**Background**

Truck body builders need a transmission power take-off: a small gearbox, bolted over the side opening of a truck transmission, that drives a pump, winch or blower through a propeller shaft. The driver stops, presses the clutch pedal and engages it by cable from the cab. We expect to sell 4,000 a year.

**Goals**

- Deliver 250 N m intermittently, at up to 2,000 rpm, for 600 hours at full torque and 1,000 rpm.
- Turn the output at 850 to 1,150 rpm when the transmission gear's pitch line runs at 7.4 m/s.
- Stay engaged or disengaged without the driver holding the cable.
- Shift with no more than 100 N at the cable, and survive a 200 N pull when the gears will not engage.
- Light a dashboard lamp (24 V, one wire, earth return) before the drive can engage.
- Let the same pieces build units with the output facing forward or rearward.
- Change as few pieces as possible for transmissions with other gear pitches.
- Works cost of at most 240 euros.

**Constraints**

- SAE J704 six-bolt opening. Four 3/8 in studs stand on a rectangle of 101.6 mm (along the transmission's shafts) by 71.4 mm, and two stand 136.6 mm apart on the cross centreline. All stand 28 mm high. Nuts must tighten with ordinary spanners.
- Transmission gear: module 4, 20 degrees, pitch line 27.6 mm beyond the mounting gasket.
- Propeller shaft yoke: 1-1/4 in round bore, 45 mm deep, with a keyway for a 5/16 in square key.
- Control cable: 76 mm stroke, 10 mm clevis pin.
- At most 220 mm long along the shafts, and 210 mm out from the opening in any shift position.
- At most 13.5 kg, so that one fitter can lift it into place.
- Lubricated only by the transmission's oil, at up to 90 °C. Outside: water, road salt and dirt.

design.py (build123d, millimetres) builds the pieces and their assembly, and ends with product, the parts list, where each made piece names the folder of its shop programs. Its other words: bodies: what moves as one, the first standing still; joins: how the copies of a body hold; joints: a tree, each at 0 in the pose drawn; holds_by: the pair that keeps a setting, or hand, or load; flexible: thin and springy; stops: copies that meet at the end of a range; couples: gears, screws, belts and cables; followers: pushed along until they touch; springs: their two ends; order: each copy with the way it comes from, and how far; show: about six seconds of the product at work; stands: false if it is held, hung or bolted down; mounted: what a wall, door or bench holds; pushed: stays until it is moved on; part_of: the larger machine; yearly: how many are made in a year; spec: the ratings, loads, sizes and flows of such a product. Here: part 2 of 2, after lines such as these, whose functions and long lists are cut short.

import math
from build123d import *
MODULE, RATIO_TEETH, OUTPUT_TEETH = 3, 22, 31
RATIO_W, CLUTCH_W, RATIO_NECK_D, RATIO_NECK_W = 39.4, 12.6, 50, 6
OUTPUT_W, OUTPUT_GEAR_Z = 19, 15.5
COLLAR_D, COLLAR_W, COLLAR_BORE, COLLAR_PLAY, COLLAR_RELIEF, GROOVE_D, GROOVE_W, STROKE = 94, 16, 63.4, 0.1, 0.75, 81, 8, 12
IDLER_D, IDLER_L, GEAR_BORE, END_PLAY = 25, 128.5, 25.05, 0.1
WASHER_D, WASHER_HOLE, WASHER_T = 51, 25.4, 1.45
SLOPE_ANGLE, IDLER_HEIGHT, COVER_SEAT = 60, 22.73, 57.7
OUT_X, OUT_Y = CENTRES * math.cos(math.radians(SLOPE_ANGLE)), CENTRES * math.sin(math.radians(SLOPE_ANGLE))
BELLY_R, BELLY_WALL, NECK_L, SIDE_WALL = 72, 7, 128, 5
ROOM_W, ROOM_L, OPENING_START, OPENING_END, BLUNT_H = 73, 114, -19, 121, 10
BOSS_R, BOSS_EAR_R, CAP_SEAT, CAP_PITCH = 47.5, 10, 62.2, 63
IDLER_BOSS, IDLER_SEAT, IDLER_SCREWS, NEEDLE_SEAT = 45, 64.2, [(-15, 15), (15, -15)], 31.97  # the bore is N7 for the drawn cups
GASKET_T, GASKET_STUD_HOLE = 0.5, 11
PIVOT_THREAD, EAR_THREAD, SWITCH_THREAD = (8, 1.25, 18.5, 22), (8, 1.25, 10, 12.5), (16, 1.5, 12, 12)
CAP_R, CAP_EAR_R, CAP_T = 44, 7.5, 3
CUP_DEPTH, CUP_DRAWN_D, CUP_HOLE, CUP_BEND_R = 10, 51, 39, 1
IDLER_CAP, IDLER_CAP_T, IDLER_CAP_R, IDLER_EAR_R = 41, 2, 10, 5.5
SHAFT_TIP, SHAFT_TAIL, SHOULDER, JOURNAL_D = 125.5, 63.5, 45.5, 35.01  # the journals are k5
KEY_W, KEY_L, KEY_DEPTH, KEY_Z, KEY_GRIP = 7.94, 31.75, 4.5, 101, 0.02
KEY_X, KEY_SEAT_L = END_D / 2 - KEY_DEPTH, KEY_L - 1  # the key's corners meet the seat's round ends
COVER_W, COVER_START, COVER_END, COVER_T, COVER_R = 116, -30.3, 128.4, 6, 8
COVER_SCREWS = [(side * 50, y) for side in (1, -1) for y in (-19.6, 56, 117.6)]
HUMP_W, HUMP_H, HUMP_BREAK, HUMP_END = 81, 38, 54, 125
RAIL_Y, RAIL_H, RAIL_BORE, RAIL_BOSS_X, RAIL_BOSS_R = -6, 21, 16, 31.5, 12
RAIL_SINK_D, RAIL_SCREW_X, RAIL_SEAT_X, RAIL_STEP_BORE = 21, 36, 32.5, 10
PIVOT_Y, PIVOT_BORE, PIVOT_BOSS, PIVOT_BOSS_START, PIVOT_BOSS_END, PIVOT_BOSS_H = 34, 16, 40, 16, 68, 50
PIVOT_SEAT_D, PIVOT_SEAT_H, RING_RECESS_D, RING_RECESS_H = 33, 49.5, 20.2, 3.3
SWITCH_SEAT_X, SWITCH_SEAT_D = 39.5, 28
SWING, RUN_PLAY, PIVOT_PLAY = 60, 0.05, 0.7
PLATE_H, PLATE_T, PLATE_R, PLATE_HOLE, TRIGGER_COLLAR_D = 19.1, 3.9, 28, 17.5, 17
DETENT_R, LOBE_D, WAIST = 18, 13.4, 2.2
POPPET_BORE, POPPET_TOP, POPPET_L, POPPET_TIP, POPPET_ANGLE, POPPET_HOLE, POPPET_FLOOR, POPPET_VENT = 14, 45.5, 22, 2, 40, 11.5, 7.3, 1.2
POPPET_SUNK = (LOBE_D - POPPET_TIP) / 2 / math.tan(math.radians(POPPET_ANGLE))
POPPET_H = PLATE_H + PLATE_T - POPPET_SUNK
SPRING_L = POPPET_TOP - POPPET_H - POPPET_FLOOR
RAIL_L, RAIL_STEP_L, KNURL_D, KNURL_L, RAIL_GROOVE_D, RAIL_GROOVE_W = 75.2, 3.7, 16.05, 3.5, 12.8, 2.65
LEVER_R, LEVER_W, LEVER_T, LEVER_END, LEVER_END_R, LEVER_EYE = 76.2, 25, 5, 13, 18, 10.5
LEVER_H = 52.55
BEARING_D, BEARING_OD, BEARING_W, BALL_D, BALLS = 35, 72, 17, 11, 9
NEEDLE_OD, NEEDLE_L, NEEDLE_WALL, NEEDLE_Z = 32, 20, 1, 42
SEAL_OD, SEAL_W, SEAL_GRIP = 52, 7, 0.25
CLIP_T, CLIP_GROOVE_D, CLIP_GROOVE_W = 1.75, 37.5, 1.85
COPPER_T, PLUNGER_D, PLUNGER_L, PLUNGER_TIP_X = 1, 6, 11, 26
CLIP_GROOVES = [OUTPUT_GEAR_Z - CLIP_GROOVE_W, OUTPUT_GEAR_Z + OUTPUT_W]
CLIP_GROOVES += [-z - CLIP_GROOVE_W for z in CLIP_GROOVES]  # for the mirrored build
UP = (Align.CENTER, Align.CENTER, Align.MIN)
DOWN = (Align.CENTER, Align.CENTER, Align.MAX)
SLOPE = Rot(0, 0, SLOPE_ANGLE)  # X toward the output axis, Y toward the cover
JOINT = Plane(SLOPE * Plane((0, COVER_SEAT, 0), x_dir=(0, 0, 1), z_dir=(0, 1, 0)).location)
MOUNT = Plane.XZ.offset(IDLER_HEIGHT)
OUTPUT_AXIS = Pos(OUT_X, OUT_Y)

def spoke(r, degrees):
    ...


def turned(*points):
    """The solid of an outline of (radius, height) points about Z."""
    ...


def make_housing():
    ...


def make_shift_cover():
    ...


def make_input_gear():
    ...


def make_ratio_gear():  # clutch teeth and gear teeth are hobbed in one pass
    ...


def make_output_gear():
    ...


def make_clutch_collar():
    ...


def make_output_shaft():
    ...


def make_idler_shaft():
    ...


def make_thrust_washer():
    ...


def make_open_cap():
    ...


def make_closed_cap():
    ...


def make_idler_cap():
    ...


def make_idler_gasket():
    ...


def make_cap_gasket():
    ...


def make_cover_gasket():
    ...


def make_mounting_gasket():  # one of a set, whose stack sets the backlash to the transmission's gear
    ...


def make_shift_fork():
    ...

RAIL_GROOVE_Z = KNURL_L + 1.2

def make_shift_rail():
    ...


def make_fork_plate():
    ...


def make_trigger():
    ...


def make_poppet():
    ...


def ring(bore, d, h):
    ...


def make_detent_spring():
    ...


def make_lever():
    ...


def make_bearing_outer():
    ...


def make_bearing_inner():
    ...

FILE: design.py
def make_needle_bearing():
    with BuildPart() as bearing:
        add(ring(IDLER_D, NEEDLE_OD, NEEDLE_L))
        fillet(bearing.edges().filter_by(GeomType.CIRCLE), 0.8 * NEEDLE_WALL)
    return bearing.part

def make_shaft_seal():  # its open side faces +Z
    r, R, w = BEARING_D / 2, (SEAL_OD + SEAL_GRIP) / 2, SEAL_W
    return turned((r, 0.3), (r + 1.5, 0), (R - 0.7, 0), (R, 0.7), (R, w - 0.7), (R - 0.6, w), (R - 2.2, w), (R - 2.4, 2), (r + 2.1, 2), (r + 2.5, w - 0.4), (r + 1.6, w - 0.4), (r, w - 2), (r + 1.4, 2))


def make_circlip():
    r = CLIP_GROOVE_D / 2
    with BuildPart() as clip:
        with BuildSketch():
            with Locations((0, 0.9)):
                Circle(r + 3.5)
            Rectangle(15.6, r + 6, align=(Align.CENTER, Align.MAX))
            Circle(r + 6, mode=Mode.INTERSECT)
            Circle(r, mode=Mode.SUBTRACT)
            Rectangle(5.6, 2 * r, align=(Align.CENTER, Align.MAX), mode=Mode.SUBTRACT)
            with Locations((-5.3, -r - 2.8), (5.3, -r - 2.8)):
                Circle(1.25, mode=Mode.SUBTRACT)
        extrude(amount=CLIP_T)
    return clip.part


def make_key():
    with BuildPart() as key:
        Box(KEY_W, KEY_W, KEY_L, align=(Align.MIN, Align.CENTER, Align.CENTER))
        chamfer(key.edges().filter_by(Axis.Z), 0.3)
    return key.part


def make_o_ring(bore, cord):
    with BuildPart() as o_ring:
        Torus((bore + cord) / 2, cord / 2)
    return o_ring.part


def hexagon(flats, height):
    with BuildPart() as head:
        with BuildSketch():
            RegularPolygon(flats / 2, 6, major_radius=False)
        extrude(amount=height)
        Cone(0.475 * flats + 1.7 * height, 0.475 * flats, height, align=UP, mode=Mode.INTERSECT)
    return head.part


def shank(d, length):
    return turned((0, 0), (0, -length), (d / 2 - 0.6, -length), (d / 2, 0.6 - length), (d / 2, 0))


def make_hex_screw(d, length, flats, head):
    with BuildPart() as screw:
        add([hexagon(flats, head), shank(d, length)])
    return screw.part


def make_flange_screw(d, length, flats, head, flange_d):
    with BuildPart() as screw:
        add([make_hex_screw(d, length, flats, head), turned((0, 0), (flange_d / 2, 0), (flange_d / 2, 1.1), (flats / 2 - 0.5, 2.3), (0, 2.3))])
    return screw.part


def make_button_screw():
    with BuildPart() as screw:
        with BuildSketch(Plane.XZ):
            with BuildLine():
                Polyline((1.9, 2.75), (0, 2.75), (0, 0), (4.75, 0), (4.75, 0.4))
                RadiusArc((1.9, 2.75), (4.75, 0.4), 5)
            make_face()
        revolve(axis=Axis.Z)
        add(shank(5, 12))
        with BuildSketch(Plane.XY.offset(2.75)):
            RegularPolygon(1.5, 6, major_radius=False)
        extrude(amount=-1.6, mode=Mode.SUBTRACT)
    return screw.part


def make_switch_body():
    with BuildPart() as switch:
        add([hexagon(24, 11), shank(SWITCH_THREAD[0], 10)])
        add(turned((0, 11), (10.5, 11), (10, 12.5), (6, 12.5), (6, 18.5), (1.9, 18.5), (1.9, 27), (1, 29), (0, 29)))
        with Locations((0, 0, 1)):
            Cylinder(PLUNGER_D / 2 + RUN_PLAY, 12, align=DOWN, mode=Mode.SUBTRACT)
    return switch.part


def make_switch_plunger():
    with BuildPart() as plunger:
        Cylinder(PLUNGER_D / 2, PLUNGER_L, align=UP)
        fillet(plunger.edges().sort_by(Axis.Z)[0], PLUNGER_D / 2 - 0.3)
    return plunger.part


def both_sides(z):
    return [Pos(0, 0, z), Rot(0, 180, 0) * Pos(0, 0, z)]


UNIT = Plane((0, 0, BELLY_R + OUT_X), x_dir=(0, 0, -1), z_dir=(-1, 0, 0)).location
OUTPUT = UNIT * OUTPUT_AXIS
SHAFT = OUTPUT * Rot(0, 0, 180)
IDLER = UNIT * Rot(0, 0, SLOPE_ANGLE - (180 - SLOPE_ANGLE) * OUTPUT_TEETH / RATIO_TEETH)
COVER = UNIT * JOINT.offset(GASKET_T).location
PIVOT = COVER * Pos(0, PIVOT_Y) * Rot(0, 0, SWING / 2)
RAIL = COVER * Pos(0, RAIL_Y, RAIL_H) * Rot(0, 90, 0)
SWITCH = COVER * Pos(0, PIVOT_Y, RAIL_H) * Rot(0, 90, 0)
DETENT = COVER * Pos(0, PIVOT_Y + DETENT_R, POPPET_H)
WASHER_Z, CAP_Z, IDLER_CAP_Z = ROOM_W / 2 - WASHER_T, CAP_SEAT + GASKET_T, IDLER_SEAT + GASKET_T
RAIL_Z = RAIL_SEAT_X - COPPER_T + RAIL_STEP_L - RAIL_L

if __name__ == "__main__":
    outer, inner, needles, clip, washer = make_bearing_outer(), make_bearing_inner(), make_needle_bearing(), make_circlip(), make_thrust_washer()
    cap_gasket, idler_gasket, idler_cap = make_cap_gasket(), make_idler_gasket(), make_idler_cap()
    cap_screw, cover_screw, button_screw = make_hex_screw(6, 16, 10, 4), make_hex_screw(8, 20, 13, 5.3), make_button_screw()
    assembly = Compound(children=[
        UNIT * make_housing(),  # Housing-1
        UNIT * MOUNT.location * make_mounting_gasket(),  # Mounting gasket-1
        *[UNIT * side * needles for side in both_sides(NEEDLE_Z)],  # Needle bearing
        UNIT * make_idler_shaft(),  # Idler shaft-1
        *[UNIT * side * washer for side in both_sides(WASHER_Z)],  # Thrust washer
        IDLER * Pos(0, 0, END_PLAY - WASHER_Z) * make_input_gear(),  # Input gear-1
        IDLER * Pos(0, 0, WASHER_Z - END_PLAY - RATIO_W) * make_ratio_gear(),  # Ratio gear-1
        IDLER * Pos(0, 0, (STROKE - COLLAR_W) / 2) * make_clutch_collar(),  # Clutch collar-1
        *[UNIT * Pos(0, 0, z) * idler_gasket for z in (IDLER_SEAT, -IDLER_CAP_Z)],  # Idler gasket
        *[UNIT * Pos(0, 0, z) * idler_cap for z in (IDLER_CAP_Z, -IDLER_CAP_Z - IDLER_CAP_T)],  # Idler cap
        *[UNIT * Pos(at) * side * button_screw for side in both_sides(IDLER_CAP_Z + IDLER_CAP_T) for at in IDLER_SCREWS],  # Idler screw
        SHAFT * make_output_shaft(),  # Output shaft-1
        SHAFT * Pos(0, 0, OUTPUT_GEAR_Z) * make_output_gear(),  # Output gear-1
        *[SHAFT * Pos(0, 0, z + (CLIP_GROOVE_W - CLIP_T) / 2) * clip for z in CLIP_GROOVES[:2]],  # Circlip
        SHAFT * Pos(KEY_X, 0, KEY_Z) * make_key(),  # Key-1
        *[OUTPUT * side * inner for side in both_sides(SHOULDER)],  # Bearing inner ring
        *[OUTPUT * side * outer for side in both_sides(SHOULDER)],  # Bearing outer ring
        *[OUTPUT * side * cap_gasket for side in both_sides(CAP_SEAT)],  # Cap gasket
        OUTPUT * both_sides(CAP_Z)[0] * make_open_cap(),  # Open cap-1
        OUTPUT * both_sides(CAP_Z)[1] * make_closed_cap(),  # Closed cap-1

        OUTPUT * Pos(0, 0, CAP_Z + CUP_DEPTH) * Rot(180, 0, 0) * make_shaft_seal(),  # Shaft seal-1
        *[OUTPUT * side * at * cap_screw for side in both_sides(CAP_Z + CAP_T) for at in GridLocations(CAP_PITCH, CAP_PITCH, 2, 2)],  # Cap screw
        UNIT * JOINT.location * make_cover_gasket(),  # Cover gasket-1
        COVER * make_shift_cover(),  # Shift cover-1
        *[COVER * Pos(x, y, COVER_T) * Rot(0, 0, 30) * cover_screw for x, y in COVER_SCREWS],  # Cover screw
        RAIL * Pos(0, 0, RAIL_Z) * make_shift_rail(),  # Shift rail-1
        RAIL * Pos(0, 0, RAIL_Z + RAIL_GROOVE_Z + RAIL_GROOVE_W / 2) * make_o_ring(12.5, 2),  # Rail O-ring-1
        RAIL * Pos(0, 0, RAIL_SEAT_X - COPPER_T) * ring(10.2, 13.5, COPPER_T),  # Copper washer-1
        RAIL * Pos(0, 0, RAIL_SCREW_X) * make_flange_screw(6, 12, 10, 6.6, 14.2),  # Rail screw-1
        UNIT * SLOPE * Pos(0, 0, STROKE / 2) * make_shift_fork(),  # Shift fork-1
        PIVOT * Pos(0, 0, PLATE_H) * make_trigger(),  # Trigger-1
        PIVOT * Pos(0, 0, PLATE_H) * make_fork_plate(),  # Fork plate-1
        PIVOT * Pos(0, 0, PIVOT_SEAT_H - RING_RECESS_H + 1.25) * make_o_ring(16, 2.5),  # Pivot O-ring-1
        PIVOT * Pos(0, 0, PIVOT_SEAT_H) * ring(17, 30, 3),  # Retainer washer-1
        PIVOT * Pos(0, 0, LEVER_H) * Rot(0, 0, 90) * make_lever(),  # Lever-1
        PIVOT * Pos(0, 0, LEVER_H + LEVER_T) * make_flange_screw(8, 16, 13, 8.1, 18),  # Lever screw-1
        DETENT * make_poppet(),  # Poppet-1
        DETENT * Pos(0, 0, POPPET_FLOOR) * make_detent_spring(),  # Detent spring-1
        SWITCH * Pos(0, 0, SWITCH_SEAT_X) * Rot(0, 0, 30) * make_switch_body(),  # Switch body-1
        SWITCH * Pos(0, 0, PLUNGER_TIP_X) * make_switch_plunger(),  # Switch plunger-1
    ])


def point(place, *at):
    return list((place * Pos(*at)).position)


def way(place, *toward):
    return list((place * Pos(*toward)).position - place.position)


def made(name, material, finish):
    return {name: {"folder": name.lower().replace(" ", "_"), "material": material, "finish": finish}}


def copies(name, *numbers):
    return [f"{name}-{n}" for n in numbers]


DRIVE_END, FAR_END, OUT_OF_COVER, INTO_COVER, FROM_FLANGE = [-1, 0, 0], [1, 0, 0], way(COVER, 0, 0, 1), way(COVER, 0, 0, -1), [0, 1, 0]
GEAR_STEEL, BEARING, SWITCH_NAME = "case-hardening steel 16MnCr5", "deep groove ball bearing 6207, 35 x 72 x 17", "plunger indicator switch M16 x 1.5 with O-ring in its face, one pin, normally open, 24 V 2 A"

product = {
    "name": "Transmission power take-off",
    "yearly": 4000,
    "part_of": "truck transmission",
    "stands": False,
    "mounted": ["Housing-1", "Mounting gasket-1"],
    "pieces": {
        **made("Housing", "cast iron", "light grey paint"),
        **made("Shift cover", "aluminium A380", "silver paint"),
        **made("Input gear", GEAR_STEEL, "steel"),
        **made("Ratio gear", GEAR_STEEL, "steel"),
        **made("Output gear", GEAR_STEEL, "steel"),
        **made("Clutch collar", GEAR_STEEL, "steel"),
        **made("Output shaft", GEAR_STEEL, "steel"),
        **made("Idler shaft", GEAR_STEEL, "steel"),
        **made("Thrust washer", "steel DC01", "steel"),
        **made("Open cap", "steel DC01", "zinc steel"),
        **made("Closed cap", "steel DC01", "zinc steel"),
        **made("Idler cap", "steel DC01", "zinc steel"),
        **made("Cap gasket", "card", "grey card"),
        **made("Idler gasket", "card", "grey card"),
        **made("Cover gasket", "card", "grey card"),
        **made("Mounting gasket", "card", "grey card"),
        **made("Shift fork", "alloy steel 42CrMo4", "steel"),
        **made("Shift rail", "steel C45", "steel"),
        **made("Fork plate", GEAR_STEEL, "steel"),
        **made("Trigger", "alloy steel 42CrMo4", "steel"),
        **made("Poppet", GEAR_STEEL, "steel"),
        **made("Detent spring", "spring steel", "steel"),
        **made("Lever", "structural steel S355", "zinc steel"),
        "Bearing inner ring": {"bought": BEARING, "material": "bearing steel 100Cr6", "finish": "steel", "grams": 140},
        "Bearing outer ring": {"bought": BEARING, "material": "bearing steel 100Cr6", "finish": "steel", "grams": 150},
        "Needle bearing": {"bought": "drawn cup needle bearing HK2520, 25 x 32 x 20", "material": "bearing steel 100Cr6", "finish": "bright steel", "grams": 33},
        "Shaft seal": {"bought": "rotary shaft seal 35 x 52 x 7, type AS, nbr", "material": "rubber NBR", "finish": "black rubber", "grams": 18},
        "Circlip": {"bought": "shaft circlip DIN 471 40 x 1.75, groove 37.5 x 1.85", "material": "spring steel", "finish": "blackened spring steel", "grams": 6, "flexible": True},
        "Key": {"bought": "square key ANSI B17.1, 5/16 x 5/16 x 1-1/4 in, 7.94 x 7.94 x 31.75", "material": "steel C45", "finish": "steel", "grams": 16},
        "Copper washer": {"bought": "flat sealing ring DIN 7603 10 x 13.5 x 1, copper, for M10", "material": "copper", "finish": "copper", "grams": 0.5},
        "Rail O-ring": {"bought": "ORING 12.5x2", "material": "rubber NBR"},
        "Pivot O-ring": {"bought": "ORING 16x2.5", "material": "rubber NBR"},
        "Retainer washer": {"bought": "ISO7089 M16"},
        "Cap screw": {"bought": "ISO4017 M6x16, with locking patch", "finish": "zinc flake steel"},
        "Cover screw": {"bought": "ISO4017 M8x20, with locking patch", "finish": "zinc flake steel"},
        "Idler screw": {"bought": "ISO7380 M5x12, with locking patch", "finish": "zinc flake steel"},
        "Rail screw": {"bought": "hex flange bolt M6 x 12, class 8.8, zinc plated, DIN 6921, with locking patch", "material": "steel, class 8.8", "finish": "zinc steel", "grams": 7.5,
                       "threads": [{"male": True, "d": 6, "pitch": 1, "from": [0, 0, -2], "to": [0, 0, -12]}]},
        "Lever screw": {"bought": "hex flange bolt M8 x 16, class 8.8, zinc plated, DIN 6921, with locking patch", "material": "steel, class 8.8", "finish": "zinc steel", "grams": 16,
                        "threads": [{"male": True, "d": 8, "pitch": 1.25, "from": [0, 0, -2.5], "to": [0, 0, -16]}]},
        "Switch body": {"bought": SWITCH_NAME, "material": "steel", "finish": "zinc steel", "grams": 50,
                        "threads": [{"male": True, "d": SWITCH_THREAD[0], "pitch": SWITCH_THREAD[1], "from": [0, 0, 0], "to": [0, 0, -10]}]},
        "Switch plunger": {"bought": SWITCH_NAME, "material": "steel", "finish": "steel", "grams": 3},
    },
    "bodies": {
        "frame": ["Housing-1"],
        "input": ["Input gear-1"],
        "ratio": ["Ratio gear-1"],
        "collar": ["Clutch collar-1"],
        "output": ["Output shaft-1", "Output gear-1", "Key-1", *copies("Circlip", 1, 2), *copies("Bearing inner ring", 1, 2)],
        "lever": ["Lever-1", "Trigger-1", "Fork plate-1", "Lever screw-1"],
        "fork": ["Shift fork-1"],
        "poppet": ["Poppet-1"],
        "plunger": ["Switch plunger-1"],
    },
    "joins": [
        *[[f"Needle bearing-{n}", "Housing-1", "press"] for n in (1, 2)],
        *[[f"Bearing inner ring-{n}", "Output shaft-1", "press"] for n in (1, 2)],
        *[[f"Circlip-{n}", "Output shaft-1", "snap"] for n in (1, 2)],
        ["Key-1", "Output shaft-1", "press"],
        ["Shaft seal-1", "Open cap-1", "press"],
        ["Shift rail-1", "Shift cover-1", "press"],
    ],
    "joints": [
        {"name": "input", "type": "hinge", "on": "frame", "moves": "input", "at": point(UNIT, 0, 0, -20), "axis": DRIVE_END},
        {"name": "ratio", "type": "hinge", "on": "frame", "moves": "ratio", "at": point(UNIT, 0, 0, 16), "axis": DRIVE_END},
        {"name": "output", "type": "hinge", "on": "frame", "moves": "output", "at": point(OUTPUT, 0, 0, 0), "axis": DRIVE_END},
        {"name": "lever", "type": "hinge", "on": "frame", "moves": "lever", "at": point(PIVOT, 0, 0, HUMP_H), "axis": INTO_COVER, "range": [0, SWING], "holds_by": ["Poppet-1", "Fork plate-1"]},
        {"name": "fork", "type": "slide", "on": "frame", "moves": "fork", "at": point(RAIL, 0, 0, 0), "axis": FAR_END, "range": [0, STROKE]},
        {"name": "collar", "type": "slide", "on": "ratio", "moves": "collar", "at": point(UNIT, 0, 0, 0), "axis": FAR_END, "range": [0, STROKE]},
        {"name": "poppet", "type": "slide", "on": "frame", "moves": "poppet", "at": point(DETENT, 0, 0, 0), "axis": OUT_OF_COVER, "range": [0, POPPET_SUNK]},
        {"name": "plunger", "type": "slide", "on": "frame", "moves": "plunger", "at": point(SWITCH, 0, 0, SWITCH_SEAT_X), "axis": DRIVE_END, "range": [0, 3]},
    ],
    "stops": [{"joint": joint, "at": at, "between": [copy, "Shift cover-1"]} for joint, end, copy in (("lever", SWING, "Fork plate-1"), ("fork", STROKE, "Shift fork-1")) for at in (0, end)],
    "couples": [{"follows": "output", "drive": "ratio", "ratio": -RATIO_TEETH / OUTPUT_TEETH, "between": ["Output gear-1", "Ratio gear-1"]}],
    "followers": [
        {"joint": "ratio", "between": ["Clutch collar-1", "Input gear-1"], "pushed": True},
        {"joint": "fork", "between": ["Shift fork-1", "Fork plate-1"], "pushed": True},
        {"joint": "collar", "between": ["Clutch collar-1", "Shift fork-1"], "pushed": True},
        {"joint": "poppet", "between": ["Poppet-1", "Fork plate-1"], "toward": -1},
        {"joint": "plunger", "between": ["Switch plunger-1", "Fork plate-1"], "toward": -1},
    ],
    "springs": [{"copy": "Detent spring-1", "from": ["poppet", point(DETENT, 0, 0, POPPET_FLOOR)], "to": ["frame", point(DETENT, 0, 0, POPPET_FLOOR + SPRING_L)]}],
    "order": [
        {"put": ["Housing-1"]},
        {"put": ["Needle bearing-1"], "from": DRIVE_END, "travel": 30},
        {"put": ["Needle bearing-2"], "from": FAR_END, "travel": 30},
        {"put": ["Output gear-1"], "from": [0, 0, 1], "travel": 170},
        {"put": ["Output shaft-1"], "from": DRIVE_END, "travel": 140},
        {"put": ["Circlip-1"], "from": FAR_END, "travel": 90},
        {"put": ["Circlip-2"], "from": DRIVE_END, "travel": 100},
        {"put": ["Bearing inner ring-1", "Bearing outer ring-1"], "from": DRIVE_END, "travel": 90},
        {"put": ["Bearing inner ring-2", "Bearing outer ring-2"], "from": FAR_END, "travel": 30},
        {"put": ["Cap gasket-1"], "from": DRIVE_END, "travel": 70},
        {"group": "seal cap", "steps": [{"put": ["Open cap-1"]}, {"put": ["Shaft seal-1"], "from": FAR_END, "travel": 20}]},
        {"put": ["@seal cap"], "from": DRIVE_END, "travel": 70},
        {"put": copies("Cap screw", 1, 2, 3, 4), "from": DRIVE_END, "travel": 30},
        {"put": ["Cap gasket-2"], "from": FAR_END, "travel": 20},
        {"put": ["Closed cap-1"], "from": FAR_END, "travel": 20},
        {"put": copies("Cap screw", 5, 6, 7, 8), "from": FAR_END, "travel": 30},
        {"put": copies("Thrust washer", 1, 2), "from": FROM_FLANGE, "travel": 60},
        {"group": "clutch", "steps": [{"put": ["Ratio gear-1"]}, {"put": ["Clutch collar-1"], "from": FAR_END, "travel": 20}]},
        {"put": ["@clutch"], "path": [way(UNIT * SLOPE, -7, 0, 0), [0, 75, 0]]},
        {"put": ["Input gear-1"], "from": FROM_FLANGE, "travel": 110},
        {"put": ["Idler shaft-1"], "from": FAR_END, "travel": 140},
        {"put": ["Idler gasket-1"], "from": DRIVE_END, "travel": 20},
        {"put": ["Idler cap-1"], "from": DRIVE_END, "travel": 20},
        {"put": copies("Idler screw", 1, 2), "from": DRIVE_END, "travel": 20},
        {"put": ["Idler gasket-2"], "from": FAR_END, "travel": 20},
        {"put": ["Idler cap-2"], "from": FAR_END, "travel": 20},
        {"put": copies("Idler screw", 3, 4), "from": FAR_END, "travel": 20},
        {"group": "cover", "steps": [
            {"put": ["Shift cover-1"]},
            {"put": ["Detent spring-1"], "from": INTO_COVER, "travel": 50},
            {"put": ["Poppet-1"], "from": INTO_COVER, "travel": 40},
            {"group": "pivot", "steps": [{"put": ["Trigger-1"]}, {"put": ["Fork plate-1"], "from": OUT_OF_COVER, "travel": 45}]},
            {"put": ["@pivot"], "from": INTO_COVER, "travel": 65},
            {"put": ["Pivot O-ring-1"], "from": OUT_OF_COVER, "travel": 20},
            {"put": ["Retainer washer-1"], "from": OUT_OF_COVER, "travel": 20},
            {"put": ["Lever-1"], "from": OUT_OF_COVER, "travel": 20},
            {"put": ["Lever screw-1"], "from": OUT_OF_COVER, "travel": 25},
            {"put": ["Shift fork-1"], "from": INTO_COVER, "travel": 45},
            {"group": "rail", "steps": [{"put": ["Shift rail-1"]}, {"put": ["Rail O-ring-1"], "from": DRIVE_END, "travel": 80}, {"put": ["Copper washer-1"], "from": DRIVE_END, "travel": 10}]},
            {"put": ["@rail"], "from": FAR_END, "travel": 100},
            {"put": ["Rail screw-1"], "from": DRIVE_END, "travel": 45},
        ]},
        {"put": ["Cover gasket-1"], "from": OUT_OF_COVER, "travel": 20},
        {"put": ["@cover"], "from": way(UNIT, *spoke(1, 117)), "travel": 130},
        {"put": copies("Cover screw", 1, 2, 3, 4, 5, 6), "from": OUT_OF_COVER, "travel": 50},
        {"put": ["Switch body-1", "Switch plunger-1"], "from": DRIVE_END, "travel": 45},
        {"put": ["Key-1"], "from": [0, 0, 1], "travel": 15},
        {"put": ["Mounting gasket-1"], "from": FROM_FLANGE, "travel": 45},
    ],
    "spec": {
        "size": [196.7, None, None],
        "work": [{"drive": "lever", "by": "hand", "out": "collar", "travel": STROKE, "newtons": 100}],
        "loads": [{"joint": "output", "newton_metres": 300}, {"joint": "lever", "newtons": 250}],
    },
    "show": [
        {"move": {"input": 360}, "seconds": 1.2, "steady": True},
        {"move": {"lever": SWING}, "seconds": 1},
        {"move": {"input": 1080}, "seconds": 3, "steady": True},
        {"move": {"lever": 0}, "seconds": 1},
    ],
}
